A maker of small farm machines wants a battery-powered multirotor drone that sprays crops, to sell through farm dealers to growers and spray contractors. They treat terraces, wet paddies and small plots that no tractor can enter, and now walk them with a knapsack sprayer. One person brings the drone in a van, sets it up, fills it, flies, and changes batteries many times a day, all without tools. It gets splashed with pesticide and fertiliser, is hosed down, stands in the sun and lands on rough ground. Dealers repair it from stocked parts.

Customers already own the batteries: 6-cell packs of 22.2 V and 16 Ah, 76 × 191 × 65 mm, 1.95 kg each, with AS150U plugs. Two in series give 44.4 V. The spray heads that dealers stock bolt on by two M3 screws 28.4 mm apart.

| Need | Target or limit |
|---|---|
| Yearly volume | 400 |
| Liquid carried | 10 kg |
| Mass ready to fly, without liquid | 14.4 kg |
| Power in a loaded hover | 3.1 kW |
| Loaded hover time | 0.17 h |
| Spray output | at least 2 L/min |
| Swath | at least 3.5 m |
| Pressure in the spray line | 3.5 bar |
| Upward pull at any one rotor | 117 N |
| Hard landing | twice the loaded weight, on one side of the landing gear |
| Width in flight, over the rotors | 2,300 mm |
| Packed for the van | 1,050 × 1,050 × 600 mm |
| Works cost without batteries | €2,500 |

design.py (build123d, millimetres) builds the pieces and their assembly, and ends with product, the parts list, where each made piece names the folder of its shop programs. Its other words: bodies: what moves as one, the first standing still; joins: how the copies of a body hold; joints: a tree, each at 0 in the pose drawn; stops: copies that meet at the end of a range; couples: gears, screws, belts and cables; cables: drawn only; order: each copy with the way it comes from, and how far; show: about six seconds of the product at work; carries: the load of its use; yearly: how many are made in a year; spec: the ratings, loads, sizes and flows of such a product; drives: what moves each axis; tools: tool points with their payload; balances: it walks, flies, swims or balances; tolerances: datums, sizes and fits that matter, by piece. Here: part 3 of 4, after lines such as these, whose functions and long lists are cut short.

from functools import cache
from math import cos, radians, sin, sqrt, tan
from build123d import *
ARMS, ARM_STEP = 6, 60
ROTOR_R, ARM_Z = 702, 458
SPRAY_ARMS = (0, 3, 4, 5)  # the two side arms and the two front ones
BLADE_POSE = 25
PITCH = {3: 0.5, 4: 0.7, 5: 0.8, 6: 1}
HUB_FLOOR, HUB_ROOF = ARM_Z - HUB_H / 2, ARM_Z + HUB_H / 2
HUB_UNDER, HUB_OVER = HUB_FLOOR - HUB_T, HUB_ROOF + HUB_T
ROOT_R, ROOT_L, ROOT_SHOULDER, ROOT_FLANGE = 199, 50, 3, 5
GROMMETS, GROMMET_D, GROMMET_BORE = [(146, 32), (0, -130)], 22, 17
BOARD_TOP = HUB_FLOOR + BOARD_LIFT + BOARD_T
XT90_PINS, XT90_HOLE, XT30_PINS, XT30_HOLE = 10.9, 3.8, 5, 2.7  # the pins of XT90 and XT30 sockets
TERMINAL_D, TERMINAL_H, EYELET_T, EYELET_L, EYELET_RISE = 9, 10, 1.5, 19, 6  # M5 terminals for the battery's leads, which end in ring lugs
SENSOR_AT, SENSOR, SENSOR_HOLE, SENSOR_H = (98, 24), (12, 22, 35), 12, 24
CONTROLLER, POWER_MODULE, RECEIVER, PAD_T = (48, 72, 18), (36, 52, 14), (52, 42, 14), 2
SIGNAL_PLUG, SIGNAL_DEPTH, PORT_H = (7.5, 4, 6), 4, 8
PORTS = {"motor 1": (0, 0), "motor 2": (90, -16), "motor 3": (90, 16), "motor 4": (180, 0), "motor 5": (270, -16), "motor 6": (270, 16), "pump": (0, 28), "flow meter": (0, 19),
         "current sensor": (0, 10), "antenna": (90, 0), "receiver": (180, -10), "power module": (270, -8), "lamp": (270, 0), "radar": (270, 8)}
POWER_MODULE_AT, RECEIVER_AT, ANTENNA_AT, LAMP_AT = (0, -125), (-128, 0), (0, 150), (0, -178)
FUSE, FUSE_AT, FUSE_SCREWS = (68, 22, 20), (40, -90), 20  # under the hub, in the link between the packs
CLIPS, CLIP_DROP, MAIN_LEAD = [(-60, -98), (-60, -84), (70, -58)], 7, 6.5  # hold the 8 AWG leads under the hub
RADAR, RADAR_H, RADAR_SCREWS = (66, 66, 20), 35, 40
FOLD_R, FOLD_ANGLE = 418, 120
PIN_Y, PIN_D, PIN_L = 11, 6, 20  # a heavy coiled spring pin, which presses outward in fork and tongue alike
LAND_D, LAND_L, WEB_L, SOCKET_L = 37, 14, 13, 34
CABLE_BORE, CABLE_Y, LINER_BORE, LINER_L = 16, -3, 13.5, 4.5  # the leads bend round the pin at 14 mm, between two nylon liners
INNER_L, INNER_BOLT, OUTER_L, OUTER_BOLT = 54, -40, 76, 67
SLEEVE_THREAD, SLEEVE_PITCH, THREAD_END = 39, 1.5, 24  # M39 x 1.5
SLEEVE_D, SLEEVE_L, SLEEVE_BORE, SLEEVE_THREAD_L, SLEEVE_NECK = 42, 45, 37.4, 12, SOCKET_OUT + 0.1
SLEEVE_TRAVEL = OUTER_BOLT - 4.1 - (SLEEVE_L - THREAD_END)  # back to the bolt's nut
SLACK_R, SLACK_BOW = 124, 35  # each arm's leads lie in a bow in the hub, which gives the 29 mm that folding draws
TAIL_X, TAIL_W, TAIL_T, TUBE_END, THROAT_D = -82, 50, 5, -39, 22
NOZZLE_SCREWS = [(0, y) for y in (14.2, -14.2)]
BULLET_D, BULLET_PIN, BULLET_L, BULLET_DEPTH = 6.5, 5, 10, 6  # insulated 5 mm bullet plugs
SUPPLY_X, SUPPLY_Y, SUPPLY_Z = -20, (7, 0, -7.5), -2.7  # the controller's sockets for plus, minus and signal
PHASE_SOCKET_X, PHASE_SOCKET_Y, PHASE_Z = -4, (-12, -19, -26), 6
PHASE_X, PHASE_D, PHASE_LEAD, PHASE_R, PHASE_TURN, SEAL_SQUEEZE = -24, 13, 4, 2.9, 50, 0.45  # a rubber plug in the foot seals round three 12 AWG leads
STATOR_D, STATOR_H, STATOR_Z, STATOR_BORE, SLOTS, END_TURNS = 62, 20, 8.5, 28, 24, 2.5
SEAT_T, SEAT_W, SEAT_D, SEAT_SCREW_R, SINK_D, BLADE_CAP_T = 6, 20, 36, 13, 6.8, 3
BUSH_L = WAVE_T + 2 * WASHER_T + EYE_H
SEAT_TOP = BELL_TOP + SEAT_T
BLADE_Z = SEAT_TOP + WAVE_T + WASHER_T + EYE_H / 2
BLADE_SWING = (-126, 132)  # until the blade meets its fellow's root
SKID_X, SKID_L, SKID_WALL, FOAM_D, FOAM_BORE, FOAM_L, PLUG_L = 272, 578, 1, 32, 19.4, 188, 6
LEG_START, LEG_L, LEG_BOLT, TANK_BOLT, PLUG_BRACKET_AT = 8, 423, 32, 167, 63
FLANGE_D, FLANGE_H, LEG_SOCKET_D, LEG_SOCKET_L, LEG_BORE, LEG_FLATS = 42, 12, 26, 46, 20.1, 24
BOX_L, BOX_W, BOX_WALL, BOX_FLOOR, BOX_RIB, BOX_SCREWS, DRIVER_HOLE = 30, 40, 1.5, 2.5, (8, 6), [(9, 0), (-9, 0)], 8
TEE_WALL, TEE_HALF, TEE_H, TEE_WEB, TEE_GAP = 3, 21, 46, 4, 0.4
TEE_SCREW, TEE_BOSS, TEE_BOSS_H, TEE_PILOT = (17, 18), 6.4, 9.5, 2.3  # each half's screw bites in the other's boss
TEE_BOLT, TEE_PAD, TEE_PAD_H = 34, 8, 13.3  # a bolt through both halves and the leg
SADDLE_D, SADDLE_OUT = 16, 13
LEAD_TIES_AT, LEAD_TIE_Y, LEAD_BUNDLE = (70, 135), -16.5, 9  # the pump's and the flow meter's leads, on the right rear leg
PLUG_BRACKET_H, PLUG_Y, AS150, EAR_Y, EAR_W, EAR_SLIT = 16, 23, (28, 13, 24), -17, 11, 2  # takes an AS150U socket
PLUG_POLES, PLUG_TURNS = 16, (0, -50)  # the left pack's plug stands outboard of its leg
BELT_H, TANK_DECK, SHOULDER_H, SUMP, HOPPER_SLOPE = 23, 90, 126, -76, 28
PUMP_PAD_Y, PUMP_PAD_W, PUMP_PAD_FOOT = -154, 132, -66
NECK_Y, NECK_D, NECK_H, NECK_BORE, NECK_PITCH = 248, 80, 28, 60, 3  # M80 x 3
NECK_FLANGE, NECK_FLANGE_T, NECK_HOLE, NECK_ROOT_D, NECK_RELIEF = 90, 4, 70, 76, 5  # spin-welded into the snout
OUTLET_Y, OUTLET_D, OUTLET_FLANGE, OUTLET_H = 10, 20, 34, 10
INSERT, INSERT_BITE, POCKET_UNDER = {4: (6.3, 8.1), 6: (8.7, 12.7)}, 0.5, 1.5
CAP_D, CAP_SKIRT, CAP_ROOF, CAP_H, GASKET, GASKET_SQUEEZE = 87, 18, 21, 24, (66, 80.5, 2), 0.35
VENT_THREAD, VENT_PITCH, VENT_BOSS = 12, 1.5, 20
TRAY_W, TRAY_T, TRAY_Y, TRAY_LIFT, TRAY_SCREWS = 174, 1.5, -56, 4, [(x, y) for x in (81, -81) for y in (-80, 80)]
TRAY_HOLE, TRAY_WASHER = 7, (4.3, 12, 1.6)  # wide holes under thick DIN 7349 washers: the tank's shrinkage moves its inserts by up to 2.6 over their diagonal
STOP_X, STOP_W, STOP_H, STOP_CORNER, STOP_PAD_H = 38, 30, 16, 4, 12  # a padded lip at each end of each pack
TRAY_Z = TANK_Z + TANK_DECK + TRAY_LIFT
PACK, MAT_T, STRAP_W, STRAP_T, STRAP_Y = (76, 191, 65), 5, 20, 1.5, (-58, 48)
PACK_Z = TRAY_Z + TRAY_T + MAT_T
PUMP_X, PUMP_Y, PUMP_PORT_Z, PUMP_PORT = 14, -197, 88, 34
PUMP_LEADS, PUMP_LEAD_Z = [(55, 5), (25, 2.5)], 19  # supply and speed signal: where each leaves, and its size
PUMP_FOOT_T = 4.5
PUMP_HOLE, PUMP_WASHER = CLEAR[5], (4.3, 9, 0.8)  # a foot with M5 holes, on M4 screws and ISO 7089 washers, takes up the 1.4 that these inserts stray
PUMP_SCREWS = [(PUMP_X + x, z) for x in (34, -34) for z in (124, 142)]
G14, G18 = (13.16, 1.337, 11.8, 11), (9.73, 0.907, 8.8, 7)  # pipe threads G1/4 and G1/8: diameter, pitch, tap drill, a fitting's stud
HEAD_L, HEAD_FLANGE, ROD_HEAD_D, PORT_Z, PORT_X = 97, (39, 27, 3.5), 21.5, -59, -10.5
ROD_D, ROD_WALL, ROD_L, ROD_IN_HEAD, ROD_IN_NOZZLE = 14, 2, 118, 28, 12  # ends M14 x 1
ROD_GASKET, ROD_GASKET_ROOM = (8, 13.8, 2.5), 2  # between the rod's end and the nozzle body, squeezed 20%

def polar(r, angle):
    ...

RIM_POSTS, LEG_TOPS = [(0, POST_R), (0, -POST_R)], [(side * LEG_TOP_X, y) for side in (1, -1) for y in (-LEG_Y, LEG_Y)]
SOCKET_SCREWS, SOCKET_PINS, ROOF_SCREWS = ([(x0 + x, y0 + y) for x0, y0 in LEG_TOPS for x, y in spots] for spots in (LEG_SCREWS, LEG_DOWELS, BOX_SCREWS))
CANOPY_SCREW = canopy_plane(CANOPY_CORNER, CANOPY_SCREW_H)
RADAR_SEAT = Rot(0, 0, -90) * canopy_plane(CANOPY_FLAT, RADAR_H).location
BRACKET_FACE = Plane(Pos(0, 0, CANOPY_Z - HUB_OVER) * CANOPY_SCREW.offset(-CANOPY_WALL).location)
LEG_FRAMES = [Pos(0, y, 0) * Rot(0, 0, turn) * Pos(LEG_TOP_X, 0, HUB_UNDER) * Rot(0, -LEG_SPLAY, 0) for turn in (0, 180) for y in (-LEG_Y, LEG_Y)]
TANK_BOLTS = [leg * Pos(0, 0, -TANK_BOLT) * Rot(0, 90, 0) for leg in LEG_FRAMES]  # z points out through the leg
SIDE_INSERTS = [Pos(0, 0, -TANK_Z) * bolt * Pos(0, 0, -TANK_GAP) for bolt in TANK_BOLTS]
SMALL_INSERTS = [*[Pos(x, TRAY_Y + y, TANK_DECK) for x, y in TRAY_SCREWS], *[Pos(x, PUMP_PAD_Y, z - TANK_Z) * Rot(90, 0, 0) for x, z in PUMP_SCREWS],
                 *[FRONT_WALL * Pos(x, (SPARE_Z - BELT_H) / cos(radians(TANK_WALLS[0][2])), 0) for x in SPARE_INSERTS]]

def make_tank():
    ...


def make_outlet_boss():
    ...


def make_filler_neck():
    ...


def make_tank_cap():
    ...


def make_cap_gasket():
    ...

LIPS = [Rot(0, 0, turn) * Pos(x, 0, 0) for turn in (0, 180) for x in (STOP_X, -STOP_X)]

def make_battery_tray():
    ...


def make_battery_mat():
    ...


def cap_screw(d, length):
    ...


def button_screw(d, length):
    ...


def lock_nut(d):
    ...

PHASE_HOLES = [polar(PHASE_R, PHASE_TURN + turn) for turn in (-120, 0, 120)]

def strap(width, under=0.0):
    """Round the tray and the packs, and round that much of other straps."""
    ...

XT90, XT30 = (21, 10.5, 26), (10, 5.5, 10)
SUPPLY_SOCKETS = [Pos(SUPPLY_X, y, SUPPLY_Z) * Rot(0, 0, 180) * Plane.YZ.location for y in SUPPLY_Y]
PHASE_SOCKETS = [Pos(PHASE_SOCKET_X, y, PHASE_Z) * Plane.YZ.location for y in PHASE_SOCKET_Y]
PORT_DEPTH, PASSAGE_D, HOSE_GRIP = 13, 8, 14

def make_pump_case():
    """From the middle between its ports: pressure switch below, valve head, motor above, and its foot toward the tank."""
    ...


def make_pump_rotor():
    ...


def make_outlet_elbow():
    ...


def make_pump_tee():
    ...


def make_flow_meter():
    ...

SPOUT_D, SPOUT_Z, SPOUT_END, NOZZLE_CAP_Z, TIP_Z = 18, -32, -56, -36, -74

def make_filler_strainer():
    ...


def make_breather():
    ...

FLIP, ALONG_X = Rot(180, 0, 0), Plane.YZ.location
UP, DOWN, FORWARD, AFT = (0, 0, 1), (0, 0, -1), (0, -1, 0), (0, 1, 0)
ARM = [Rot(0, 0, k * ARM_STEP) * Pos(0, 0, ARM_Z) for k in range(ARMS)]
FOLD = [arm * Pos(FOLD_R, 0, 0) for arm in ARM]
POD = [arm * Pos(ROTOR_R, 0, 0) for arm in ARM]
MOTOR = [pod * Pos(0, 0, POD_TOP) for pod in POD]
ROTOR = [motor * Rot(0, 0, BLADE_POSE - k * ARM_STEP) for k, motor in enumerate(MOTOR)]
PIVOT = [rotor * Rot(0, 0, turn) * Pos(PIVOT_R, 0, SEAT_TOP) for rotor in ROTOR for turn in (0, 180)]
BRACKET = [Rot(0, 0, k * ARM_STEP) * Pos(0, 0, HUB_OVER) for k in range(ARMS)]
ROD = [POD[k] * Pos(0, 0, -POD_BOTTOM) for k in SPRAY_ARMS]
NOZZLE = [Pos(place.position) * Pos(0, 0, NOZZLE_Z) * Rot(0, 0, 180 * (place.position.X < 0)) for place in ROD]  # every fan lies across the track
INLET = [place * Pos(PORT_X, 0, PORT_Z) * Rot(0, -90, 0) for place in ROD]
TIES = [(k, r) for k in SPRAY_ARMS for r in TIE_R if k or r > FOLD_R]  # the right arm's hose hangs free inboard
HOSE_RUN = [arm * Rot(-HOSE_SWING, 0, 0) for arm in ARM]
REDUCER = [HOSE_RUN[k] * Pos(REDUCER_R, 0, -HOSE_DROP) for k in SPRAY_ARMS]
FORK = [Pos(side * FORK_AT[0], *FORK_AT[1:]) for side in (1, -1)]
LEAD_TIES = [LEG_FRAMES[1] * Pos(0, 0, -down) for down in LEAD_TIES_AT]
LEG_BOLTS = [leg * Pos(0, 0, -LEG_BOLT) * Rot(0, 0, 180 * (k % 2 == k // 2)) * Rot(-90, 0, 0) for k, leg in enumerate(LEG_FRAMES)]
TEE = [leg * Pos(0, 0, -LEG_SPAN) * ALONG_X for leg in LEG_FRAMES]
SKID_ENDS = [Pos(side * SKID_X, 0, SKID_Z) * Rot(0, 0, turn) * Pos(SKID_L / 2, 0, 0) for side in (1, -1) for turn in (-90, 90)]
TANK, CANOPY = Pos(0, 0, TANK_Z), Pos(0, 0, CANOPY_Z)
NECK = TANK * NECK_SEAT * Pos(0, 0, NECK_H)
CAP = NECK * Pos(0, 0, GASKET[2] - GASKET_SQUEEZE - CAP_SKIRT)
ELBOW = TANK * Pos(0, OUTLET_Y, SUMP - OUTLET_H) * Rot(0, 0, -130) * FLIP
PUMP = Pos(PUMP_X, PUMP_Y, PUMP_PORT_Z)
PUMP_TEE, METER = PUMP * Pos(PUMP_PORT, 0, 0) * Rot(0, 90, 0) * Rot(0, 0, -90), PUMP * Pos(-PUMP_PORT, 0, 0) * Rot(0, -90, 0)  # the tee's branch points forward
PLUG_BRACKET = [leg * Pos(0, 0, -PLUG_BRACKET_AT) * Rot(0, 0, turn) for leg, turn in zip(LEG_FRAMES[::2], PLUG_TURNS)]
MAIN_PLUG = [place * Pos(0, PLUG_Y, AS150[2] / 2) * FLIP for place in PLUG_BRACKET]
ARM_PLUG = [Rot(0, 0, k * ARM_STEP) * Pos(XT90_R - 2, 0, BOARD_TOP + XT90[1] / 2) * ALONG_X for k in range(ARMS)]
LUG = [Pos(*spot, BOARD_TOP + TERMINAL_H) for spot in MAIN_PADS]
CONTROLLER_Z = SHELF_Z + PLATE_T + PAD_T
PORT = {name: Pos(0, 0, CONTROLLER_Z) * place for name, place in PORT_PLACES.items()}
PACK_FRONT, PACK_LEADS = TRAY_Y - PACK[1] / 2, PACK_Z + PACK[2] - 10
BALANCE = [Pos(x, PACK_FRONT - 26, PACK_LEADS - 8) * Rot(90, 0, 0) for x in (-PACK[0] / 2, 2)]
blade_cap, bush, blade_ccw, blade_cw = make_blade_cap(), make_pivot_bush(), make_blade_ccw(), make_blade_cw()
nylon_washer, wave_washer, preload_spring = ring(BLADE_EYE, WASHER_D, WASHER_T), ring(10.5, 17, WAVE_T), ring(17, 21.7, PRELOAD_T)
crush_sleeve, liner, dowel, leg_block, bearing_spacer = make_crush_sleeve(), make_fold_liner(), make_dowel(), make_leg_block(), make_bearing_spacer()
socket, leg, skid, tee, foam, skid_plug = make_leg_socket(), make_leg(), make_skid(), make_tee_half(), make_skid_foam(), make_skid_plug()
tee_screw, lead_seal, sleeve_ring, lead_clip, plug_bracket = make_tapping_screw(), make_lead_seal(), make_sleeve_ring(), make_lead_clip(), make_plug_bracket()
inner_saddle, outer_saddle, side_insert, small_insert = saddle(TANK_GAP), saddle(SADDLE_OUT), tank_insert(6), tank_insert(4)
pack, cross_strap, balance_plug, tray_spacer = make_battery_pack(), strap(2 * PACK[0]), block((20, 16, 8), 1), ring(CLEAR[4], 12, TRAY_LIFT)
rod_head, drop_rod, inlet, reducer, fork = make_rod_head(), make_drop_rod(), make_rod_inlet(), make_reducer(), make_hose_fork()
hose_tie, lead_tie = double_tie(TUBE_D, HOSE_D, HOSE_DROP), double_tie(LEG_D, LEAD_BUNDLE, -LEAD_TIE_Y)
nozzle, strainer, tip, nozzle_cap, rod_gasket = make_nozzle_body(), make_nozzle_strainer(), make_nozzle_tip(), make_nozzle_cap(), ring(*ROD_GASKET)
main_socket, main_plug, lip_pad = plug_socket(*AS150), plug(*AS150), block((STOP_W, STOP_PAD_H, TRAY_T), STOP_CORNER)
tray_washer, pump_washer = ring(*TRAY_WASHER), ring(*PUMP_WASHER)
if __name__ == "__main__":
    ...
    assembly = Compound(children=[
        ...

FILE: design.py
        *[pivot * Pos(0, 0, BLADE_Z - SEAT_TOP) * blade_ccw for k, pivot in enumerate(PIVOT) if k % 4 < 2],  # Blade CCW
        *[pivot * Pos(0, 0, BLADE_Z - SEAT_TOP) * blade_cw for k, pivot in enumerate(PIVOT) if k % 4 >= 2],  # Blade CW
        *[pivot * wave_washer for pivot in PIVOT],  # Wave washer
        *[rotor * Pos(0, 0, SEAT_TOP + BUSH_L) * blade_cap for rotor in ROTOR],  # Blade cap
        *[pivot * Pos(0, 0, BUSH_L + BLADE_CAP_T) * button_screw(5, 22) for pivot in PIVOT],  # Pivot screw
        *[place * socket for place in LEG_FRAMES],  # Leg socket
        *[Pos(*spot, HUB_FLOOR) * leg_block for spot in LEG_TOPS],  # Leg block
        *[Pos(*spot, HUB_FLOOR + BOX_FLOOR) * button_screw(4, 10) for spot in SOCKET_SCREWS],  # Socket screw
        *[Pos(*spot, HUB_OVER) * button_screw(4, 8) for spot in ROOF_SCREWS],  # Block screw
        *[place * Pos(0, 0, -LEG_START) * Rot(0, 90, 0) * leg for place in LEG_FRAMES],  # Leg
        *[place * Pos(0, 0, LEG_FLATS / 2) * cap_screw(4, 30) for place in LEG_BOLTS],  # Leg bolt
        *[place * FLIP * Pos(0, 0, LEG_FLATS / 2) * lock_nut(4) for place in LEG_BOLTS],  # Leg nut
        *[place * Rot(0, turn, 0) * tee for place in TEE for turn in (0, 180)],  # Tee half
        *[place * Rot(0, turn, 0) * Pos(*TEE_SCREW, TEE_WEB) * tee_screw for place in TEE for turn in (0, 180)],  # Tee screw
        *[place * Pos(0, TEE_BOLT, TEE_PAD_H) * cap_screw(3, 35) for place in TEE],  # Tee bolt
        *[place * Pos(0, TEE_BOLT, -TEE_PAD_H) * FLIP * lock_nut(3) for place in TEE],  # Tee nut
        *[end * Pos(-SKID_L, 0, 0) * skid for end in SKID_ENDS[::2]],  # Skid
        *[end * Pos(-FOAM_L, 0, 0) * foam for end in SKID_ENDS],  # Skid foam
        *[end * ALONG_X * skid_plug for end in SKID_ENDS],  # Skid plug
        *[place * Rot(0, 90, 0) * Rot(-90, 0, 0) * lead_tie for place in LEAD_TIES],  # Lead tie
        *[place * plug_bracket for place in PLUG_BRACKET],  # Plug bracket
        *[place * Pos(EAR_W / 2, EAR_Y, 0) * ALONG_X * cap_screw(3, 16) for place in PLUG_BRACKET],  # Ear screw
        *[place * Pos(-EAR_W / 2, EAR_Y, 0) * ALONG_X * FLIP * lock_nut(3) for place in PLUG_BRACKET],  # Ear nut
        *[place * main_socket for place in MAIN_PLUG],  # Main socket
        *[place * main_plug for place in MAIN_PLUG],  # Main plug
        TANK * make_tank(),  # Tank-1
        *[TANK * place * side_insert for place in SIDE_INSERTS],  # Side insert
        *[TANK * place * small_insert for place in SMALL_INSERTS],  # Small insert
        *[place * FLIP * inner_saddle for place in TANK_BOLTS],  # Inner saddle
        *[place * outer_saddle for place in TANK_BOLTS],  # Outer saddle
        *[place * Pos(0, 0, SADDLE_OUT) * button_screw(6, 40) for place in TANK_BOLTS],  # Tank bolt

        NECK * Pos(0, 0, -NECK_H) * make_filler_neck(),  # Filler neck-1
        NECK * make_filler_strainer(),  # Filler strainer-1
        NECK * Pos(0, 0, -GASKET_SQUEEZE) * make_cap_gasket(),  # Cap gasket-1
        CAP * make_tank_cap(),  # Tank cap-1
        CAP * Pos(0, 0, CAP_H) * make_breather(),  # Breather-1
        Pos(0, TRAY_Y, TRAY_Z) * make_battery_tray(),  # Battery tray-1
        *[Pos(x, TRAY_Y + y, TRAY_Z - TRAY_LIFT) * tray_spacer for x, y in TRAY_SCREWS],  # Tray spacer
        *[Pos(x, TRAY_Y + y, TRAY_Z + TRAY_T) * tray_washer for x, y in TRAY_SCREWS],  # Tray washer
        *[Pos(x, TRAY_Y + y, TRAY_Z + TRAY_T + TRAY_WASHER[2]) * button_screw(4, 14) for x, y in TRAY_SCREWS],  # Tray screw
        Pos(0, TRAY_Y, TRAY_Z + TRAY_T) * make_battery_mat(),  # Battery mat-1
        *[Pos(0, TRAY_Y, TRAY_Z) * place * Pos(0, PACK[1] / 2, STOP_H - STOP_PAD_H / 2) * Rot(-90, 0, 0) * lip_pad for place in LIPS],  # Lip pad
        *[Pos(side * PACK[0] / 2, TRAY_Y, PACK_Z) * pack for side in (1, -1)],  # Battery pack
        *[Pos(0, TRAY_Y + y, TRAY_Z) * cross_strap for y in STRAP_Y],  # Battery strap
        Pos(0, TRAY_Y, TRAY_Z) * Rot(0, 0, 90) * strap(PACK[1], STRAP_T),  # Long strap-1
        *[place * balance_plug for place in BALANCE],  # Balance plug
        TANK * Pos(0, OUTLET_Y, SUMP) * make_outlet_boss(),  # Outlet boss-1
        ELBOW * make_outlet_elbow(),  # Outlet elbow-1
        PUMP * make_pump_case(),  # Pump case-1
        PUMP * make_pump_rotor(),  # Pump rotor-1
        *[Pos(x, PUMP_PAD_Y - PUMP_FOOT_T, z) * Rot(90, 0, 0) * pump_washer for x, z in PUMP_SCREWS],  # Pump washer
        *[Pos(x, PUMP_PAD_Y - PUMP_FOOT_T - PUMP_WASHER[2], z) * Rot(90, 0, 0) * cap_screw(4, 12) for x, z in PUMP_SCREWS],  # Pump screw
        METER * make_flow_meter(),  # Flow meter-1
        PUMP_TEE * make_pump_tee(),  # Pump tee-1
        *[place * fork for place in FORK],  # Hose fork
        *[HOSE_RUN[k] * Pos(r, 0, 0) * hose_tie for k, r in TIES],  # Hose tie
        *[place * reducer for place in REDUCER],  # Hose reducer
        *[place * rod_head for place in ROD],  # Rod head
        *[place * Pos(*spot, -HEAD_FLANGE[2]) * FLIP * cap_screw(3, 8) for place in ROD for spot in NOZZLE_SCREWS],  # Rod screw
        *[place * inlet for place in INLET],  # Rod inlet
        *[place * Pos(0, 0, -ROD_IN_NOZZLE) * drop_rod for place in NOZZLE],  # Drop rod
        *[place * Pos(0, 0, -ROD_IN_NOZZLE - ROD_GASKET_ROOM) * rod_gasket for place in NOZZLE],  # Rod gasket
        *[place * nozzle for place in NOZZLE],  # Nozzle body
        *[place * Pos(0, 0, SPOUT_END) * strainer for place in NOZZLE],  # Nozzle strainer
        *[place * Pos(0, 0, SPOUT_END) * tip for place in NOZZLE],  # Nozzle tip
        *[place * Pos(0, 0, SPOUT_END) * nozzle_cap for place in NOZZLE],  # Nozzle cap
    ])


# ---- The product

def at(place, x=0.0, y=0.0, z=0.0):
    return [round(v, 3) for v in (place * Pos(x, y, z)).position]


def way(place, x=0.0, y=0.0, z=0.0):
    return [round(v, 5) for v in ((place * Pos(x, y, z)).position - place.position).normalized()]


def some(name, numbers):
    return [f"{name}-{n + 1}" for n in numbers]


def every(name, count):
    return some(name, range(count))


def share(name, k, each=1):
    """The copies of that piece on arm, leg or rod k."""
    return some(name, range(k * each, (k + 1) * each))


def one(name, k=0):
    return f"{name}-{k + 1}"


def put(names, source=None, travel=30):
    step = {"put": [names] if isinstance(names, str) else names}
    return {**step, "from": list(source), "travel": travel} if source else step


def group(name, steps, source, travel):
    return [{"group": name, "steps": steps}, put("@" + name, source, travel)]


def made(name, material, finish, **more):
    return {name: {"folder": name.lower().replace(" ", "_"), "material": material, "finish": finish, **more}}


def standard(size, *names, finish="stainless steel"):
    return {name: {"bought": size, "finish": finish} for name in names}


def unit(name, what, material, finish, grams, **more):
    return {name: {"bought": what, "material": material, "finish": finish, "grams": grams, **more}}


def thread(male, d, pitch, start, end):
    return {"male": male, "d": d, "pitch": pitch, "from": list(start), "to": list(end)}


def stud(pipe):
    return [thread(True, *pipe[:2], (0, 0, 0), (0, 0, -pipe[3]))]


ALUMINIUM, HARD_ALUMINIUM, LAMINATE, NYLON, STAINLESS = "aluminium 6061-T6", "aluminium 7075-T6", "phenolic laminate", "PA6-GF30", "stainless steel 303"
ANODISED, COATED, BLACK = "#1c1d20 anodised aluminium", "#1c1d20 paint", "#18191b plastic"
MOTOR_KIT = "frameless brushless outrunner motor 6220, 24 slots 28 poles, 180 rpm/V, 44 V 80 A"
PUMP_KIT = "diaphragm pump on a brushless motor 44 V 60 W, 5 L/min 3.5 bar, with driver, speed input and pressure switch"
NOZZLE_KIT = "nozzle body M14 x 1 with anti-drip diaphragm valve and keyed quarter-turn cap"
PIECES = {
    **made("Lower plate", HARD_ALUMINIUM, ANODISED), **made("Upper plate", HARD_ALUMINIUM, ANODISED), **made("Controller plate", LAMINATE, BLACK),
    **made("Post", ALUMINIUM, "#a3201c anodised aluminium"), **made("Power board", "FR4", "#1d4a2c plastic"),
    **made("Canopy", "ASA", "#eef1f0 plastic"), **made("Canopy bracket", "aluminium 5052-H32", "aluminium"),
    **made("Arm root", ALUMINIUM, ANODISED), **made("Inner tube", HARD_ALUMINIUM, ANODISED), **made("Outer tube", HARD_ALUMINIUM, ANODISED),
    **made("Inner knuckle", ALUMINIUM, ANODISED, threads=[thread(True, SLEEVE_THREAD, SLEEVE_PITCH, (LAND_L, 0, 0), (THREAD_END, 0, 0))]),
    **made("Outer knuckle", ALUMINIUM, ANODISED), **made("Crush sleeve", HARD_ALUMINIUM, "aluminium"),
    **made("Lock sleeve", ALUMINIUM, ANODISED, threads=[thread(False, SLEEVE_THREAD, SLEEVE_PITCH, (0, 0, 0), (SLEEVE_THREAD_L, 0, 0))]),
    **made("Pod top", "aluminium A380", COATED), **made("Pod bottom", "aluminium A380", COATED), **made("Lamp lens", "PC", "#b8f5d2 plastic"),
    **made("Motor base", ALUMINIUM, ANODISED), **made("Motor bell", ALUMINIUM, ANODISED), **made("Motor shaft", STAINLESS, "stainless steel"),
    **made("Shaft spacer", STAINLESS, "stainless steel"), **made("Shaft retainer", STAINLESS, "stainless steel"), **made("Pivot bush", STAINLESS, "stainless steel"),
    **made("Bearing spacer", ALUMINIUM, "aluminium"), **made("Blade seat", ALUMINIUM, ANODISED), **made("Blade cap", ALUMINIUM, ANODISED),
    **made("Blade CCW", NYLON, "#4b4c52 plastic"), **made("Blade CW", NYLON, "#4b4c52 plastic"),
    **made("Leg block", ALUMINIUM, ANODISED), **made("Leg socket", ALUMINIUM, ANODISED), **made("Leg", HARD_ALUMINIUM, ANODISED), **made("Skid", ALUMINIUM, ANODISED),
    **made("Tee half", NYLON, BLACK), **made("Skid foam", "foam", "#2b2b29 plastic"), **made("Plug bracket", "ASA", BLACK),
    **made("Tank", "HDPE", "#efc08a plastic"),
    **made("Filler neck", "HDPE", "#e9e4d8 plastic", threads=[thread(True, NECK_D, NECK_PITCH, (0, 0, NECK_FLANGE_T + NECK_RELIEF), (0, 0, NECK_H))]),
    **made("Tank cap", "PP", BLACK, threads=[thread(False, NECK_D, NECK_PITCH, (0, 0, 0), (0, 0, CAP_SKIRT - NECK_RELIEF))]),
    **made("Cap gasket", "rubber EPDM", "black rubber"), **made("Outlet boss", "HDPE", "#e9e4d8 plastic"),
    **made("Battery tray", "aluminium 5052-H32", ANODISED), **made("Battery mat", "foam", "#2b2b29 plastic"),
    **made("Rod head", NYLON, BLACK, threads=[thread(False, ROD_D, 1, (0, 0, -HEAD_L), (0, 0, ROD_IN_HEAD + 2 - HEAD_L))]),
    **made("Drop rod", ALUMINIUM, ANODISED, threads=[thread(True, ROD_D, 1, (0, 0, z), (0, 0, z + length)) for z, length in ((0, ROD_IN_NOZZLE), (ROD_L - ROD_IN_HEAD, ROD_IN_HEAD))]),
    **standard("ISO7380 M3x8", "Shelf screw", "Bracket screw"), **standard("ISO7380 M3x6", "Lower screw", "Upper screw", "Controller screw", "Canopy screw", "Fuse screw"),
    **standard("ISO7380 M4x40", "Tube bolt"), **standard("TAPPING 2.9x13", "Tee screw"), **standard("ISO7380 M3x16", "Board screw"),
    **standard("ISO7380 M4x6", "Motor screw"), **standard("ISO7380 M4x8", "Radar screw", "Block screw"), **standard("ISO7380 M5x22", "Pivot screw"),
    **standard("ISO7380 M4x10", "Socket screw", "Shaft screw"), **standard("ISO7380 M4x14", "Tray screw"), **standard("ISO7380 M5x8", "Terminal screw"),
    **standard("ISO7380 M6x40", "Tank bolt"), **standard("ISO4762 M3x8", "Rod screw"), **standard("ISO4762 M3x10", "Pod screw"), **standard("ISO4762 M3x35", "Tee bolt"),
    **standard("ISO4762 M3x16", "Ear screw"), **standard("ISO4762 M4x12", "Pump screw"), **standard("ISO4762 M4x30", "Leg bolt"),
    **standard("ISO10642 M3x10", "Seat screw"), **standard("ISO10511 M3", "Ear nut", "Tee nut"), **standard("ISO10511 M4", "Leg nut", "Tube nut"),
    **standard("ISO4035 M6x0.75", "Aerial nut"), **standard("ISO2338 3x8", "Dowel"), **standard("CLINCH M3", "Clinch nut"), **standard("ORING 33x1.8", "Sleeve ring", finish="black rubber"),
    **standard("BEARING 6900", "Bearing inner ring", "Bearing outer ring"), **standard("ISO7089 M4", "Pump washer"),
    **unit("Tray washer", "heavy plain washer DIN 7349, 4.3 x 12 x 1.6", "stainless steel 304", "stainless steel", 1.2),
    **unit("Side insert", "knurled heat-set insert M6, 8.7 x 12.7", "brass C360", "brass", 3.2, threads=[thread(False, 6, PITCH[6], (0, 0, 0), (0, 0, -INSERT[6][1]))]),
    **unit("Small insert", "knurled heat-set insert M4, 6.3 x 8.1", "brass C360", "brass", 1.2, threads=[thread(False, 4, PITCH[4], (0, 0, 0), (0, 0, -INSERT[4][1]))]),
    **unit("Fold pin", "heavy coiled spring pin ISO 8748 6 x 20", "stainless steel 420", "stainless steel", 3.1),
    **unit("Fold liner", "nylon cable bush 13.5 x 16, flanged", "PA6", BLACK, 0.4),
    **unit("Blade washer", "nylon shim washer 10.2 x 18 x 1", "PA6", "#e8e8e4 plastic", 0.3),
    **unit("Wave washer", "wave spring washer 10.5 x 17 x 0.2, free height 1.5, 40 N at 1", "stainless spring steel 301", "stainless steel", 0.3, flexible=True),
    **unit("Preload spring", "wave spring washer 17 x 21.7 x 0.25, free height 1.9, 30 N at 1", "stainless spring steel 301", "stainless steel", 0.3, flexible=True),
    **unit("Lead seal", "rubber cable seal 13 x 4 with three holes for 4 mm leads", "rubber NBR", "black rubber", 0.6),
    **unit("Stator", MOTOR_KIT, "steel", "copper", 220), **unit("Magnet ring", MOTOR_KIT, "steel", "#26282c paint", 140),
    **unit("Speed controller", "potted field-oriented motor controller 6S to 12S 52 V 80 A, with sealed sockets, thermal pad and navigation lamp", "FR4", "#20452e plastic", 60),
    **unit("Flight controller", "agricultural flight controller 5 V 4 W, with inertial unit and barometer", "aluminium", "aluminium", 87),
    **unit("Power module", "power module 11 to 60 V in, 5 V and 12 V 3 A out, with CAN hub", "aluminium", ANODISED, 41),
    **unit("Receiver", "2.4 GHz control and telemetry receiver 5 V 1 W", "ABS", BLACK, 25),
    **unit("Aerial", "2.4 GHz whip aerial with bulkhead stud M6 x 0.75", "rubber", "black rubber", 6, threads=[thread(True, 6, 0.75, (0, 0, 0), (0, 0, 7))]),
    **unit("Satellite antenna", "GNSS antenna with compass 5 V 0.5 W, on its stand", "ABS", "#e8e8e4 plastic", 48),
    **unit("Current sensor", "Hall current sensor 200 A 5 V, 12 mm window", "ABS", "#23407a plastic", 15),
    **unit("Status lamp", "status lamp module 5 V 0.5 W", "PC", BLACK, 8),
    **unit("Radar", "24 GHz obstacle radar 12 V 2 W, CAN", "ABS", "#3b4058 plastic", 90,
           threads=[thread(False, 4, PITCH[4], (side * RADAR_SCREWS / 2, 0, 0), (side * RADAR_SCREWS / 2, 0, 10)) for side in (1, -1)]),
    **unit("Controller pad", "double-sided adhesive foam pad 2 mm", "foam", "#8c8c8c plastic", 2),
    **unit("Board spacer", "nylon spacer 3.2 x 7 x 5", "PA6", "#e8e8e4 plastic", 0.2), **unit("Grommet", "rubber grommet 17 x 22", "rubber", "black rubber", 1.5),
    **unit("Arm socket", "XT90PW-F socket 90 A", "PA6", "#e8b417 plastic", 8), **unit("Arm plug", "XT90 plug 90 A", "PA6", "#e8b417 plastic", 7),
    **unit("Bullet plug", "insulated 5 mm bullet plug 100 A", "brass C360", BLACK, 1.3), **unit("Signal plug", "keyed latching signal plug, 3 to 6 poles", "PA6", "#e8e8e4 plastic", 0.3),
    **unit("Main terminal", "solder-in screw terminal M5 180 A", "brass C360", "brass", 4.5, threads=[thread(False, 5, PITCH[5], (0, 0, TERMINAL_H), (0, 0, 2))]),
    **unit("Ring lug", "insulated crimp ring lug M5 for 8 AWG", "copper", "copper", 3), **unit("Lead clip", "adhesive cable clip 6.5 mm", "PA6", BLACK, 0.6),
    **unit("Small socket", "XT30U-F socket 15 A", "PA6", "#e8b417 plastic", 1), **unit("Small plug", "XT30 plug 15 A", "PA6", "#e8b417 plastic", 1),
    **unit("Main socket", "AS150U socket 150 A, 280 A peak", "PA6", "#e8b417 plastic", 12), **unit("Main plug", "AS150U anti-spark plug 150 A, 280 A peak", "PA6", "#e8b417 plastic", 14),
    **unit("Battery pack", "lithium polymer battery 6S 22.2 V 16 Ah 15C, with protection board and thermistor", "PVC", "#26242c plastic", 1950),
    **unit("Main fuse", "bolt-down MIDI fuse 58 V 150 A in a covered holder", "PA6", BLACK, 30,
           threads=[thread(False, 3, PITCH[3], (side * FUSE_SCREWS, 0, 0), (side * FUSE_SCREWS, 0, 6)) for side in (1, -1)]),
    **unit("Balance plug", "7-pin balance plug with guard", "PA6", "#e8e8e4 plastic", 2),
    **unit("Battery strap", "hook-and-loop cinch strap with buckle 20 x 650", "fabric", "#33301f plastic", 15, flexible=True),
    **unit("Long strap", "hook-and-loop cinch strap with buckle 20 x 750", "fabric", "#33301f plastic", 17, flexible=True),
    **unit("Tray spacer", "nylon spacer 4.5 x 12 x 4", "PA6", BLACK, 0.4), **unit("Lip pad", "self-adhesive foam pad 30 x 12 x 1.5", "foam", "#2b2b29 plastic", 0.1),
    **unit("Skid plug", "ribbed rubber tube plug for 20 mm tube", "rubber", "black rubber", 6),
    **unit("Inner saddle", "nylon saddle spacer M6 for 20 mm tube, 8 high", "PA6", BLACK, 2), **unit("Outer saddle", "nylon saddle washer M6 for 20 mm tube", "PA6", BLACK, 1),
    **unit("Filler strainer", "filler basket strainer 60 x 60", "PP", "#e8e8e4 plastic", 12),
    **unit("Breather", "tank breather valve M12 x 1.5", "PP", BLACK, 3, threads=[thread(True, VENT_THREAD, VENT_PITCH, (0, 0, 0), (0, 0, -6))]),
    **unit("Pump case", PUMP_KIT, NYLON, "#2c2e36 plastic", 270,
           threads=[thread(False, *G14[:2], (side * PUMP_PORT, 0, 0), (side * (PUMP_PORT - PORT_DEPTH), 0, 0)) for side in (1, -1)]),
    **unit("Pump rotor", PUMP_KIT, "steel", "steel", 70),
    **unit("Flow meter", "turbine flow meter 0.5 to 10 L/min 5 V, G1/4 with O-ring to 12 mm hose", "acetal (POM)", "#3a3c44 plastic", 40, threads=stud(G14)),
    **unit("Outlet elbow", "push-in swivel elbow G1/4 with O-ring to 12 mm hose", "acetal (POM)", BLACK, 12, threads=stud(G14)),
    **unit("Pump tee", "push-in swivel run tee G1/4 with O-ring to 12 mm hose", "acetal (POM)", "#55575f plastic", 16, threads=stud(G14)),
    **unit("Hose fork", "push-in Y fitting for 12 mm hose", "acetal (POM)", "#3a3c44 plastic", 18),
    **unit("Hose reducer", "push-in reducer 12 to 8 mm hose", "acetal (POM)", BLACK, 8),
    **unit("Rod inlet", "push-in fitting 1/8 BSP, coated with sealant, to 8 mm hose", "acetal (POM)", BLACK, 4, threads=stud(G18)),
    **unit("Hose tie", "double-loop cable tie 4.8 x 300", "PA6", BLACK, 1.5, flexible=True),
    **unit("Lead tie", "double-loop cable tie 4.8 x 200", "PA6", BLACK, 1, flexible=True),
    **unit("Nozzle body", NOZZLE_KIT, "acetal (POM)", BLACK, 24, threads=[thread(False, ROD_D, 1, (0, 0, 0), (0, 0, -ROD_IN_NOZZLE - ROD_GASKET_ROOM))]),
    **unit("Rod gasket", "flat FKM sealing washer 8 x 13.8 x 2.5", "rubber FKM", "black rubber", 0.4),
    **unit("Nozzle strainer", "tip strainer, 80 mesh, with gasket", "PP", "#e8b417 plastic", 1),
    **unit("Nozzle tip", "flat-fan spray tip 110-015, 0.6 L/min at 3 bar", "acetal (POM)", "#7fd8a8 plastic", 1.5),
    **unit("Nozzle cap", NOZZLE_KIT, "acetal (POM)", "#1fa463 plastic", 10),
}

BLADES = [one("Blade CW" if k % 2 else "Blade CCW", k // 2 * 2 + j) for k in range(ARMS) for j in (0, 1)]
BODIES, JOINTS, COUPLES, STOPS, JOINS, DRIVES = {"frame": []}, [], [], [], [], []
UNLOCKED = round(360 * SLEEVE_TRAVEL / SLEEVE_PITCH)


def stowed(k):
    """Rotor k stands across its arm, and both blades lie back along it."""
    return {f"rotor {k + 1}": 90 - BLADE_POSE + k * ARM_STEP, f"blade {k + 1}a": 90, f"blade {k + 1}b": -90}


for k in range(ARMS):
    n, ahead = k + 1, (k + 1) % ARMS
    BODIES[f"arm {n}"] = [
        *[one(name, k) for name in ("Outer knuckle", "Outer tube", "Pod top", "Pod bottom", "Lamp lens", "Speed controller", "Signal plug", "Motor base", "Preload spring", "Lead seal", "Stator")],
        *[one(name, 3 * k + 2) for name in ("Crush sleeve", "Tube bolt", "Tube nut")], one("Fold liner", 2 * k + 1), *share("Pod screw", k, 6), *share("Controller screw", k, 2),
        *share("Bullet plug", k, 5), *share("Motor screw", k, 4), *share("Bearing outer ring", k, 2)]
    BODIES[f"sleeve {n}"] = [one("Lock sleeve", k), one("Sleeve ring", k)]
    BODIES[f"rotor {n}"] = [
        *[one(name, k) for name in ("Magnet ring", "Motor bell", "Motor shaft", "Shaft spacer", "Bearing spacer", "Shaft retainer", "Shaft screw", "Blade seat", "Blade cap")],
        *[copy for name in ("Bearing inner ring", "Pivot bush", "Wave washer", "Pivot screw") for copy in share(name, k, 2)], *share("Blade washer", k, 4), *share("Seat screw", k, 4)]
    JOINTS += [
        {"name": f"fold {n}", "type": "hinge", "on": "frame", "moves": f"arm {n}", "at": at(FOLD[k], y=PIN_Y), "axis": UP, "range": [0, FOLD_ANGLE],
         "after": {f"lock {n}.turn": UNLOCKED, **stowed(k), **stowed(ahead)}, "holds_by": [one("Fold pin", k), one("Outer knuckle", k)]},
        {"name": f"lock {n}", "type": "turn-slide", "on": f"arm {n}", "moves": f"sleeve {n}", "at": at(FOLD[k]), "axis": way(FOLD[k], x=1),
         "range": {"slide": [0, SLEEVE_TRAVEL], "turn": [0, UNLOCKED]}, "holds_by": [one("Sleeve ring", k), one("Outer knuckle", k)]},
        {"name": f"rotor {n}", "type": "hinge", "on": f"arm {n}", "moves": f"rotor {n}", "at": at(MOTOR[k], z=STATOR_Z), "axis": UP}]
    COUPLES += [{"follows": f"lock {n}.slide", "drive": f"lock {n}.turn", "ratio": SLEEVE_PITCH / 360, "between": [one("Lock sleeve", k), one("Inner knuckle", k)]}]
    STOPS += [{"joint": f"fold {n}", "at": end, "between": [one("Outer knuckle", k), one("Inner knuckle", k)]} for end in (0, FOLD_ANGLE)]
    for j, letter in enumerate("ab"):
        BODIES[f"blade {n}{letter}"] = [BLADES[2 * k + j]]
        JOINTS += [{"name": f"blade {n}{letter}", "type": "hinge", "on": f"rotor {n}", "moves": f"blade {n}{letter}", "at": at(PIVOT[2 * k + j], z=BLADE_Z - SEAT_TOP),
                    "axis": UP, "range": sorted(end * (-1) ** k for end in BLADE_SWING), "holds_by": [one("Blade washer", 4 * k + 2 * j), BLADES[2 * k + j]]}]
        JOINS += [[one("Bearing inner ring", 2 * k + j), one("Motor shaft", k), "press"], [one("Dowel", 2 * k + j), one("Arm root", k), "press"],
                  [one("Fold liner", 2 * k + j), one(("Inner knuckle", "Outer knuckle")[j], k), "press"]]
    JOINS += [[one("Bearing outer ring", 2 * k), one("Motor base", k), "glue"]]
    JOINS += [[one(a, k), one(b, k), how] for a, b, how in (
        ("Inner tube", "Arm root", "glue"), ("Inner tube", "Inner knuckle", "glue"), ("Outer tube", "Outer knuckle", "glue"),
        ("Fold pin", "Inner knuckle", "press"), ("Lead seal", "Motor base", "press"), ("Stator", "Motor base", "glue"),
        ("Magnet ring", "Motor bell", "glue"), ("Motor shaft", "Motor bell", "press"), ("Clinch nut", "Canopy bracket", "press"))]
    for screw, each, seat in (("Shaft screw", 1, "Motor shaft"), ("Pivot screw", 2, "Blade seat"), ("Seat screw", 4, "Motor bell"), ("Motor screw", 4, "Motor base")):
        JOINS += [[copy, one(seat, k), "glue"] for copy in share(screw, k, each)]
    JOINS += [[one("Arm plug", k), one("Arm socket", k), "press"], [one("Arm socket", k), "Power board-1", "solder"]]
    JOINS += [[copy, one("Speed controller", k), "press"] for copy in (*share("Bullet plug", k, 5), one("Signal plug", k))]
    # 0.053 N m/A: 33 A for good, 80 A at the controller's limit; 8000 rpm without load
    DRIVES += [{"joint": f"rotor {n}", "by": [one("Stator", k), one("Magnet ring", k)], "rated": 1.7, "peak": 4.2, "speed": 48000, "brake": False}]

for j, k in enumerate(SPRAY_ARMS):
    BODIES[f"arm {k + 1}"] += [one(name, j) for name in ("Rod head", "Rod inlet", "Drop rod", "Rod gasket", "Nozzle body", "Nozzle strainer", "Nozzle tip", "Nozzle cap", "Hose reducer")] + share("Rod screw", j, 2)
    JOINS += [[one("Drop rod", j), one("Rod head", j), "glue"]]
for j, (k, r) in enumerate(TIES):
    BODIES[f"arm {k + 1}" if r > FOLD_R else "frame"] += [one("Hose tie", j)]
    JOINS += [[one("Hose tie", j), one("Outer tube" if r > FOLD_R else "Inner tube", k), "tie"]]
for k in range(4):
    JOINS += [[half, held, "clamp"] for half in share("Tee half", k, 2) for held in (one("Leg", k), one("Skid", k // 2))]
    JOINS += [[one(name, k), one("Skid", k // 2), "press"] for name in ("Skid foam", "Skid plug")] + [[copy, one("Leg socket", k), "press"] for copy in share("Dowel", ARMS + k, 2)]
INSERTS, CONTROLLER_PLUGS = every("Side insert", len(SIDE_INSERTS)) + every("Small insert", len(SMALL_INSERTS)), some("Signal plug", range(ARMS, ARMS + len(PORTS)))
JOINS += [[copy, "Tank-1", "press"] for copy in INSERTS] + [[copy, "Flight controller-1", "press"] for copy in CONTROLLER_PLUGS]
for k in range(2):
    JOINS += [[one("Small socket", k), "Power board-1", "solder"], [one("Small plug", k), one("Small socket", k), "press"], [one("Main terminal", k), "Power board-1", "solder"],
              [one("Grommet", k), "Lower plate-1", "press"], [one("Lead tie", k), "Leg-2", "tie"], *[[copy, one("Battery pack", k), "tie"] for copy in (*every("Battery strap", 2), "Long strap-1")],
              [one("Plug bracket", k), one("Leg", 2 * k), "clamp"], [one("Main socket", k), one("Plug bracket", k), "glue"], [one("Main plug", k), one("Main socket", k), "press"]]
JOINS += [[copy, "Lower plate-1", "glue"] for copy in ("Status lamp-1", "Current sensor-1", *every("Lead clip", len(CLIPS)))]
JOINS += [[copy, "Battery tray-1", "glue"] for copy in every("Lip pad", len(LIPS))]
JOINS += [[one(a), one(b), how] for a, b, how in (
    ("Controller pad", "Controller plate", "glue"), ("Flight controller", "Controller pad", "glue"), ("Power module", "Upper plate", "glue"), ("Receiver", "Upper plate", "glue"),
    ("Satellite antenna", "Upper plate", "glue"), ("Battery mat", "Battery tray", "glue"), ("Outlet boss", "Tank", "weld"), ("Filler neck", "Tank", "weld"), ("Cap gasket", "Tank cap", "press"))]
BODIES["pump"], BODIES["cap"] = ["Pump rotor-1"], ["Tank cap-1", "Cap gasket-1", "Breather-1"]
JOINTS += [{"name": "pump", "type": "hinge", "on": "frame", "moves": "pump", "at": at(PUMP, z=50), "axis": UP},
           {"name": "cap", "type": "screw", "on": "frame", "moves": "cap", "at": at(NECK), "axis": way(NECK, z=1), "pitch": NECK_PITCH, "range": [0, 2160], "comes_out": True}]
DRIVES += [{"joint": "pump", "by": ["Pump case-1", "Pump rotor-1"], "rated": 0.15, "peak": 0.3, "speed": 21000, "brake": False}]

# Order of assembly: hub, arms, landing gear, tank, pods, spray line, propellers, canopy, battery
ORDER = [put("Lower plate-1"), put(every("Grommet", 2) + ["Current sensor-1"], UP), put(["Main fuse-1", *every("Lead clip", len(CLIPS))], DOWN), put(every("Fuse screw", 2), UP)]
for k in range(4):
    ORDER += group(f"socket {k + 1}", [put(one("Leg socket", k)), put(share("Dowel", ARMS + k, 2), UP)], DOWN, 30)
    ORDER += [put(one("Leg block", k), UP), put(share("Socket screw", k, 4), UP, 50)]
ORDER += [put(every("Aerial", 2), DOWN), put(every("Aerial nut", 2), UP), put(every("Board spacer", 4), UP),
          *group("board", [put("Power board-1"), put(every("Arm socket", ARMS) + every("Small socket", 2) + every("Main terminal", 2), UP)], UP, 50),
          put(every("Post", 6), UP), put(every("Board screw", 4) + some("Lower screw", (4 * ARMS, 4 * ARMS + 1)), DOWN), put(every("Ring lug", 2), UP), put(every("Terminal screw", 2), UP)]
for k in range(ARMS):  # the harness is drawn in from the root before the crush sleeves go in; the pod's plugs pass the liners one by one
    out, back, left, right = way(ARM[k], x=1), way(ARM[k], x=-1), way(ARM[k], y=1), way(ARM[k], y=-1)
    sleeves, bolts, nuts = (share(name, k, 3) for name in ("Crush sleeve", "Tube bolt", "Tube nut"))
    ORDER += group(f"arm {k + 1}", [
        put(one("Inner knuckle", k)), put(one("Outer knuckle", k), out), put(one("Fold pin", k), UP), put(one("Fold liner", 2 * k), back, 60), put(one("Fold liner", 2 * k + 1), out, 80),
        *group(f"sleeve {k + 1}", [put(one("Lock sleeve", k)), put(one("Sleeve ring", k), out, 10)], out, 110),
        put(one("Outer tube", k), out, 50), put(one("Inner tube", k), back, 50), put(sleeves[1:], DOWN, 50), put(bolts[1:], UP, 50), put(nuts[1:], DOWN),
        put(one("Arm root", k), back, 60), put(sleeves[0], right, 50), put(bolts[0], left, 50), put(nuts[0], right), put(share("Dowel", k, 2), DOWN)], UP, 60)
    ORDER += [put(share("Lower screw", k, 4), DOWN), put(one("Arm plug", k), out, 20)]
ORDER += [put(every("Small plug", 2), UP), put("Upper plate-1", UP), put(every("Upper screw", 2 * ARMS + 2) + every("Block screw", 8), UP)]
for k in range(ARMS):
    ORDER += group(f"bracket {k + 1}", [put(one("Canopy bracket", k)), put(one("Clinch nut", k), way(BRACKET[k] * BRACKET_FACE.location, z=-1), 5)], UP, 30)
ORDER += [put(every("Bracket screw", 2 * ARMS), UP), put("Controller plate-1", UP), put(every("Shelf screw", 4), UP), put("Controller pad-1", UP),
          put(["Flight controller-1", "Power module-1", "Receiver-1", "Satellite antenna-1"], UP), put("Status lamp-1", DOWN),
          *[put(copy, way(place, z=1), 15) for copy, place in zip(CONTROLLER_PLUGS, PORT.values())]]
for side in range(2):
    legs, out, back, along = (2 * side, 2 * side + 1), way(TEE[2 * side], z=1), way(TEE[2 * side], z=-1), way(TEE[2 * side], y=1)
    steps = [put(one("Skid", side)), put(some("Tee half", [2 * k + 1 for k in legs]), back), put(some("Leg", legs), along, 50), put(some("Tee half", [2 * k for k in legs]), out),
             put(some("Tee screw", [2 * k for k in legs]) + some("Tee bolt", legs), out, 40), put(some("Tee screw", [2 * k + 1 for k in legs]) + some("Tee nut", legs), back)]
    steps += [put(one(name, k), way(SKID_ENDS[k], x=1), travel) for k in legs for name, travel in (("Skid foam", FOAM_L + 10), ("Skid plug", 30))]
    steps += [put(one("Plug bracket", side), along, 80), put(one("Ear screw", side), way(PLUG_BRACKET[side], x=1)), put(one("Ear nut", side), way(PLUG_BRACKET[side], x=-1)),
              put(one("Main socket", side), along)]
    ORDER += group(f"skid {side + 1}", steps, way(TEE[2 * side], y=-1), 60)
    ORDER += [step for k in legs for step in (put(one("Leg bolt", k), way(LEG_BOLTS[k], z=1), 40), put(one("Leg nut", k), way(LEG_BOLTS[k], z=-1)))]
ORDER += group("tank", [
    put("Tank-1"), *[put(copy, way(place, z=1), 16) for copy, place in zip(INSERTS, SIDE_INSERTS + SMALL_INSERTS)],
    put("Filler neck-1", way(NECK, z=1)), put("Outlet boss-1", DOWN), put("Outlet elbow-1", DOWN),
    put(every("Tray spacer", 4), UP), put("Battery tray-1", UP, 50), put(every("Tray washer", 4), UP), put(every("Tray screw", 4), UP),
    put("Battery mat-1", UP, 50), put(every("Lip pad", len(LIPS)), UP), put("Filler strainer-1", way(NECK, z=1), 70),
    *group("cap", [put("Tank cap-1"), put("Cap gasket-1", way(NECK, z=-1)), put("Breather-1", way(NECK, z=1))], way(NECK, z=1), 30),
    put(["Pump case-1", "Pump rotor-1"], FORWARD, 60), put(every("Pump washer", 4), FORWARD, 20), put(every("Pump screw", 4), FORWARD),
    put("Flow meter-1", (-1, 0, 0)), put("Pump tee-1", (1, 0, 0))], FORWARD, 620)
for k, place in enumerate(TANK_BOLTS):
    slide_in = [way(place, x=-1), way(place, z=-1), (0, 1 if at(place)[1] > 0 else -1, 0)]
    ORDER += [{"put": [one("Inner saddle", k)], "path": [[length * v for v in move] for length, move in zip((50, 12, 120), slide_in)]}, put(one("Outer saddle", k), way(place, z=1)), put(one("Tank bolt", k), way(place, z=1), 50)]
for k in range(ARMS):
    lower, upper = ([one("Bearing outer ring", 2 * k + j), one("Bearing inner ring", 2 * k + j)] for j in (0, 1))
    bullets = share("Bullet plug", k, 5)
    ORDER += group(f"pod {k + 1}", [put(one("Pod bottom", k)), put(one("Speed controller", k), UP), put(share("Controller screw", k, 2), UP), put(one("Lamp lens", k), UP)], DOWN, 40)
    # The phase leads are long enough to be plugged in while the motor is held over the open pod.
    ORDER += [{"put": plugs, "path": [[(BULLET_DEPTH + 1) * v for v in way(POD[k], x=side)], [0, 0, 40]]} for plugs, side in ((bullets[:2] + [one("Signal plug", k)], -1), (bullets[2:], 1))]
    # Each bearing is pressed on the shaft by its inner ring; the outer rings slide into the base.
    ORDER += group(f"motor {k + 1}", [
        put(one("Motor base", k)), put([one("Lead seal", k), one("Preload spring", k)], UP), put(one("Stator", k), UP),
        *group(f"bell {k + 1}", [put(one("Motor bell", k)), put(one("Motor shaft", k), UP, 40), put([one("Magnet ring", k), one("Shaft spacer", k)], DOWN, 40),
                                 put(upper, DOWN), put(one("Bearing spacer", k), DOWN)], UP, 40),
        put(lower, DOWN), put(one("Shaft retainer", k), DOWN), put(one("Shaft screw", k), DOWN), put(one("Pod top", k), DOWN), put(share("Motor screw", k, 4), DOWN)], UP, 40)
ORDER += [put(every("Pod screw", 6 * ARMS), UP), put(every("Rod head", 4), DOWN), put(every("Rod screw", 8), DOWN),
          *[put(one("Rod inlet", j), way(place, z=1)) for j, place in enumerate(INLET)],
          *[put(every(name, 4), DOWN) for name in ("Drop rod", "Rod gasket", "Nozzle body", "Nozzle strainer", "Hose reducer")]]
for j, place in enumerate(NOZZLE):
    ORDER += [{"group": f"tip {j + 1}", "steps": [put(one("Nozzle cap", j)), put(one("Nozzle tip", j), UP, 45)]},
              {**put(f"@tip {j + 1}", DOWN), "turn": {"at": at(place), "axis": UP, "angle": 90}}]
ORDER += [put(every("Hose fork", 2), FORWARD, 60), {"put": every("Hose tie", len(TIES)) + every("Lead tie", 2), "in_place": "tied"},
          put(every("Blade seat", ARMS), UP), put(every("Seat screw", 4 * ARMS), UP), put(every("Pivot bush", 2 * ARMS), UP), put(every("Wave washer", 2 * ARMS), UP),
          put(every("Blade washer", 4 * ARMS)[::2], UP), put(BLADES, UP), put(every("Blade washer", 4 * ARMS)[1::2], UP), put(every("Blade cap", ARMS), UP), put(every("Pivot screw", 2 * ARMS), UP),
          *group("canopy", [put("Canopy-1"), put("Radar-1", way(RADAR_SEAT, z=1)), put(every("Radar screw", 2), way(RADAR_SEAT, z=-1))], UP, 120),
          *[put(one("Canopy screw", k), way(ARM[k] * CANOPY_SCREW.location, z=1), 15) for k in range(ARMS)],
          *[{"put": [one("Battery pack", k)], "path": [[0, 0, STOP_H], [0, -250, 0]]} for k in range(2)],
          {"put": every("Battery strap", 2), "in_place": "tied"}, {"put": ["Long strap-1"], "in_place": "tied"},
          put(every("Balance plug", 2), FORWARD), *[put(one("Main plug", k), way(place, z=1), 20) for k, place in enumerate(MAIN_PLUG)]]


def via(place, point, heading=None, body="frame"):
    return body, Vector(at(place, *point)), heading and Vector(way(place, *heading))


def free(*points):
    return [via(Location(), point[:3], point[3] if len(point) > 3 else None) for point in points]


def lead(d, finish, *stops):
    """A cable or hose through those stops; where no heading is given, it runs from the stop before toward the next."""
    through = []
    for k, (body, point, heading) in enumerate(stops):
        heading = heading or ((point - stops[k - 1][1]).normalized() + (stops[k + 1][1] - point).normalized()).normalized()
        through.append([body, list(point), [round(v, 4) for v in heading]])
    return {"d": d, "finish": finish, "through": through}


def plugged(port):
    """The end of a lead in its plug on the flight controller."""
    return via(PORT[port], (0, 0, SIGNAL_PLUG[2]), DOWN)

# Rails
#   44.4 V (50.4 V full), 81 A in a loaded hover: two 6S 16 Ah packs, each on its own anti-spark plug, so that each comes out alone. The airframe's 8 AWG leads
#   put them in series through the 150 A fuse, and end in ring lugs on the varnished power board. Supply and return are twisted together, to spare the compass.
#   One motor may take its 80 A. The flight controller reads the Hall sensor on the plus lead, and limits the six together to 180 A, which lifts 1.7 times the loaded weight.
#   12 V 3 A and 5 V 3 A: the power module, which the board feeds through a 5 A fuse.
# Loads and inputs
#   Motors 1 to 6: the 80 A controller in each pod, by three 12 AWG phase leads on bullet plugs. Each arm's harness, in a braided sleeve, brings a 12 AWG pair
#   from the board's XT90 and a signal lead from the flight controller. The controller limits its own current.
#   Navigation lamps: on the controllers. There are no brakes and no encoders.
#   Pump: its own driver, 44.4 V 1.5 A from the board's XT30 through a 5 A fuse. A second lead brings the speed signal from the flight controller's pump port;
#   without that signal the driver stands still, and the anti-drip valves shut the nozzles.
#   Flow meter, current sensor, radar, status lamp, receiver, satellite antenna: 5 V or 12 V and data, each by its lead and plug to the flight controller. Aerials: coax from the receiver.
#   Stop: the radio's cut, through the receiver, takes the signal from all motors and the pump; pulling either main plug cuts every drive.
OUT, IN = (1, 0, 0), (-1, 0, 0)
RED, DARK, PALE, AMBER = "#b3201b rubber", "black rubber", "#d8d8d0 plastic", "#f0c060 plastic"
HARNESS_D, HARNESS_AT, BRAID_FROM, BRAID_TO = 9.5, -8.5, 168, TUBE_END - 14  # it passes the crush sleeves off the tube's axis
IN_BRAID = [(2.1, -1.2), (-2.1, -1.2), (0, 2.2)]  # plus, minus and signal
CABLES, SIGNAL_Z = [], CONTROLLER_Z + PORT_H
for k in range(ARMS):
    arm, outer, port = ARM[k], f"arm {k + 1}", PORT[f"motor {k + 1}"]
    CABLES += [lead(HARNESS_D, DARK, via(arm, (BRAID_FROM, 0, HARNESS_AT), OUT), via(arm, (ROOT_R + 8, 0, HARNESS_AT), OUT), via(FOLD[k], (INNER_BOLT - 30, HARNESS_AT, 0), OUT),
                    via(FOLD[k], (INNER_BOLT + 1, HARNESS_AT, 0), OUT), via(FOLD[k], (-WEB_L, CABLE_Y, 0), OUT), via(FOLD[k], (WEB_L, CABLE_Y, 0), OUT, outer),
                    via(FOLD[k], (OUTER_BOLT - 6, HARNESS_AT, 0), OUT, outer), via(FOLD[k], (OUTER_BOLT + 8, HARNESS_AT, 0), OUT, outer), via(POD[k], (BRAID_TO, 0, SUPPLY_Z), OUT, outer))]
    into_braid = [via(arm, (BRAID_FROM, y, HARNESS_AT + z), OUT) for y, z in IN_BRAID]
    for side, colour, end in zip((1, -1), (RED, DARK), into_braid):
        CABLES += [lead(4, colour, via(ARM_PLUG[k], (side * XT90_PINS / 2, 0, 1.6 * XT90[2]), UP), via(arm, (SLACK_R, 3 * side - SLACK_BOW, HARNESS_AT), OUT), end)]
    aside = 1.7 * (arm.inverse() * port * Pos(0, 0, SIGNAL_PLUG[2])).position.Y
    CABLES += [lead(2.5, PALE, via(port, (0, 0, SIGNAL_PLUG[2]), UP), via(arm, (56, aside, SIGNAL_Z - ARM_Z - 2), (1, aside / 50, -0.4)), via(arm, (66, aside, 24), (0.4, 0, -1)),
                    via(arm, (86, aside / 2 - 8, 10), (1, -0.5, -0.2)), via(arm, (SLACK_R, -SLACK_BOW, 3), OUT), into_braid[2])]
    for (y, z), d, colour, socket, length in zip(IN_BRAID, (4, 4, 2.5), (RED, DARK, PALE), SUPPLY_SOCKETS, (BULLET_L, BULLET_L, SIGNAL_PLUG[2])):
        CABLES += [lead(d, colour, via(POD[k], (BRAID_TO, y, SUPPLY_Z + z), OUT, outer), via(POD[k] * socket, (0, 0, length), DOWN, outer))]
    for j, ((x, y), socket) in enumerate(zip(PHASE_HOLES, PHASE_SOCKETS)):  # down through the seal, and round the pod's wall in a loop for service
        heading = polar(1, PHASE_TURN + 9 * (j - 1))
        CABLES += [lead(PHASE_LEAD, DARK, *[via(MOTOR[k], (PHASE_X + x, y, z), DOWN, outer) for z in (STATOR_Z - END_TURNS, 0.5)],
                        via(POD[k], (PHASE_X + x + 12.5 * heading[0], y + 12.5 * heading[1], PHASE_Z), (*heading, 0), outer),
                        via(POD[k], (4 - j, 17 + 5 * j, PHASE_Z), OUT, outer), via(POD[k], (20 + 5 * j, 2 - j, PHASE_Z), FORWARD, outer), via(POD[k] * socket, (0, 0, BULLET_L), DOWN, outer))]

MAIN_X, MAIN_Y = GROMMETS[0]
FUSE_Z, CLIP_Z = HUB_UNDER - FUSE[2] / 2, HUB_UNDER - CLIP_DROP


def pole(pack, side, on_plug=False):
    """Where a lead leaves a main socket upward, or its plug downward."""
    return via(MAIN_PLUG[pack], (side * PLUG_POLES / 2, 0, 1.6 * AS150[2] * on_plug), UP if on_plug else DOWN)


def in_grommet(x, y):
    return free((MAIN_X + x, MAIN_Y + y, HUB_UNDER - 3, UP), (MAIN_X + x, MAIN_Y + y, HUB_FLOOR + 3, UP))


def in_clip(k):
    return free(*[(CLIPS[k][0] + end, CLIPS[k][1], CLIP_Z, OUT) for end in (-6, 6)])


CABLES += [
    # Right pack's plus, through the current sensor to the board
    lead(MAIN_LEAD, RED, pole(0, 1), *free((129, -23, 408, AFT)), *in_grommet(-3.6, -2),
         *free(*[(SENSOR_AT[0] + x, SENSOR_AT[1], HUB_FLOOR + SENSOR_H, IN) for x in (20, -8)]), via(LUG[0], (EYELET_L, 0, EYELET_RISE), IN)),
    # Right pack's minus to the fuse, and left pack's plus to the fuse
    lead(MAIN_LEAD, RED, pole(0, -1), *free((108, -66, 420, (-1, -0.7, 0.3)), (FUSE_AT[0] + FUSE[0] / 2, FUSE_AT[1], FUSE_Z, IN))),
    lead(MAIN_LEAD, RED, pole(1, 1), *free((-132, -116, 428, (1, -0.2, 0))), *in_clip(0), *free((FUSE_AT[0] - FUSE[0] / 2, FUSE_AT[1], FUSE_Z, OUT))),
    # Left pack's minus to the board
    lead(MAIN_LEAD, DARK, pole(1, -1), *free((-130, -108, 421, OUT)), *in_clip(1), *in_clip(2), *free((148, -14, 417, (0.1, 1, -0.8))), *in_grommet(3.6, -2),
         *free((132, 14, 464, (-1, -0.6, 0)), (98, 6, 464)), via(LUG[1], (EYELET_L, 0, EYELET_RISE), IN))]
for side, colour, z in ((1, RED, PACK_LEADS - 7), (-1, DARK, PACK_LEADS)):  # each pack's own pair
    CABLES += [lead(MAIN_LEAD, colour, pole(0, side, True), *free((138, -62, z - 4, (-1, -0.3, 0)), (106, -105, z, FORWARD), (106, PACK_FRONT - 3, z, FORWARD),
                                                                  (83, PACK_FRONT - 26, z, IN), (60, PACK_FRONT, z, AFT))),
               lead(MAIN_LEAD, colour, pole(1, side, True), *free((-186, -130, z, (0.3, -1, 0)), (-142, -170, z), (-88, PACK_FRONT - 26, z, OUT), (-62, PACK_FRONT, z, AFT)))]
CABLES += [lead(3, PALE, *free((x, PACK_FRONT, PACK_LEADS - 8, FORWARD)), via(place, (0, 0, 0), UP)) for x, place in zip((-PACK[0] / 2, 13), BALANCE)]


def to_controller(x, y, port):
    """Up through the front grommet and the hub's opening to the flight controller's front face."""
    (gx, gy), pin = GROMMETS[1], PORT[port].position.X + 5
    return free((gx + x, gy + y, HUB_UNDER - 4, UP), (gx + x, gy + y, HUB_FLOOR + 4, UP), (pin, -100, 464, AFT), (pin, -62, 482, (0, 0.4, 1))) + [plugged(port)]


def up_the_leg(x, y, rise, in_tie):
    """From the pump, under the tank's right side, up the rear leg in its ties and through the main grommet."""
    way_up = [(62, -138, 98), (90, -82, 98), (120, -20, 109), (156, 28, 136), (204, 60, 180)]
    tied = [via(place, (in_tie[0], LEAD_TIE_Y + in_tie[1], 0), UP) for place in (LEG_FRAMES[1] * Pos(0, 0, -220), *reversed(LEAD_TIES))]
    return free(*[(px + rise, py, pz - rise) for px, py, pz in way_up]) + tied + in_grommet(x, y)


XT30_TOP, MODULE_FACE, RECEIVER_FACE = BOARD_TOP + 1.6 * XT30[2], POWER_MODULE_AT[1] + POWER_MODULE[1] / 2, RECEIVER_AT[1] + RECEIVER[1] / 2
PUMP_SUPPLY, PUMP_SIGNAL = ((d, via(PUMP, (*polar(30, angle), PUMP_LEAD_Z), (*polar(1, angle), -0.4))) for angle, d in PUMP_LEADS)
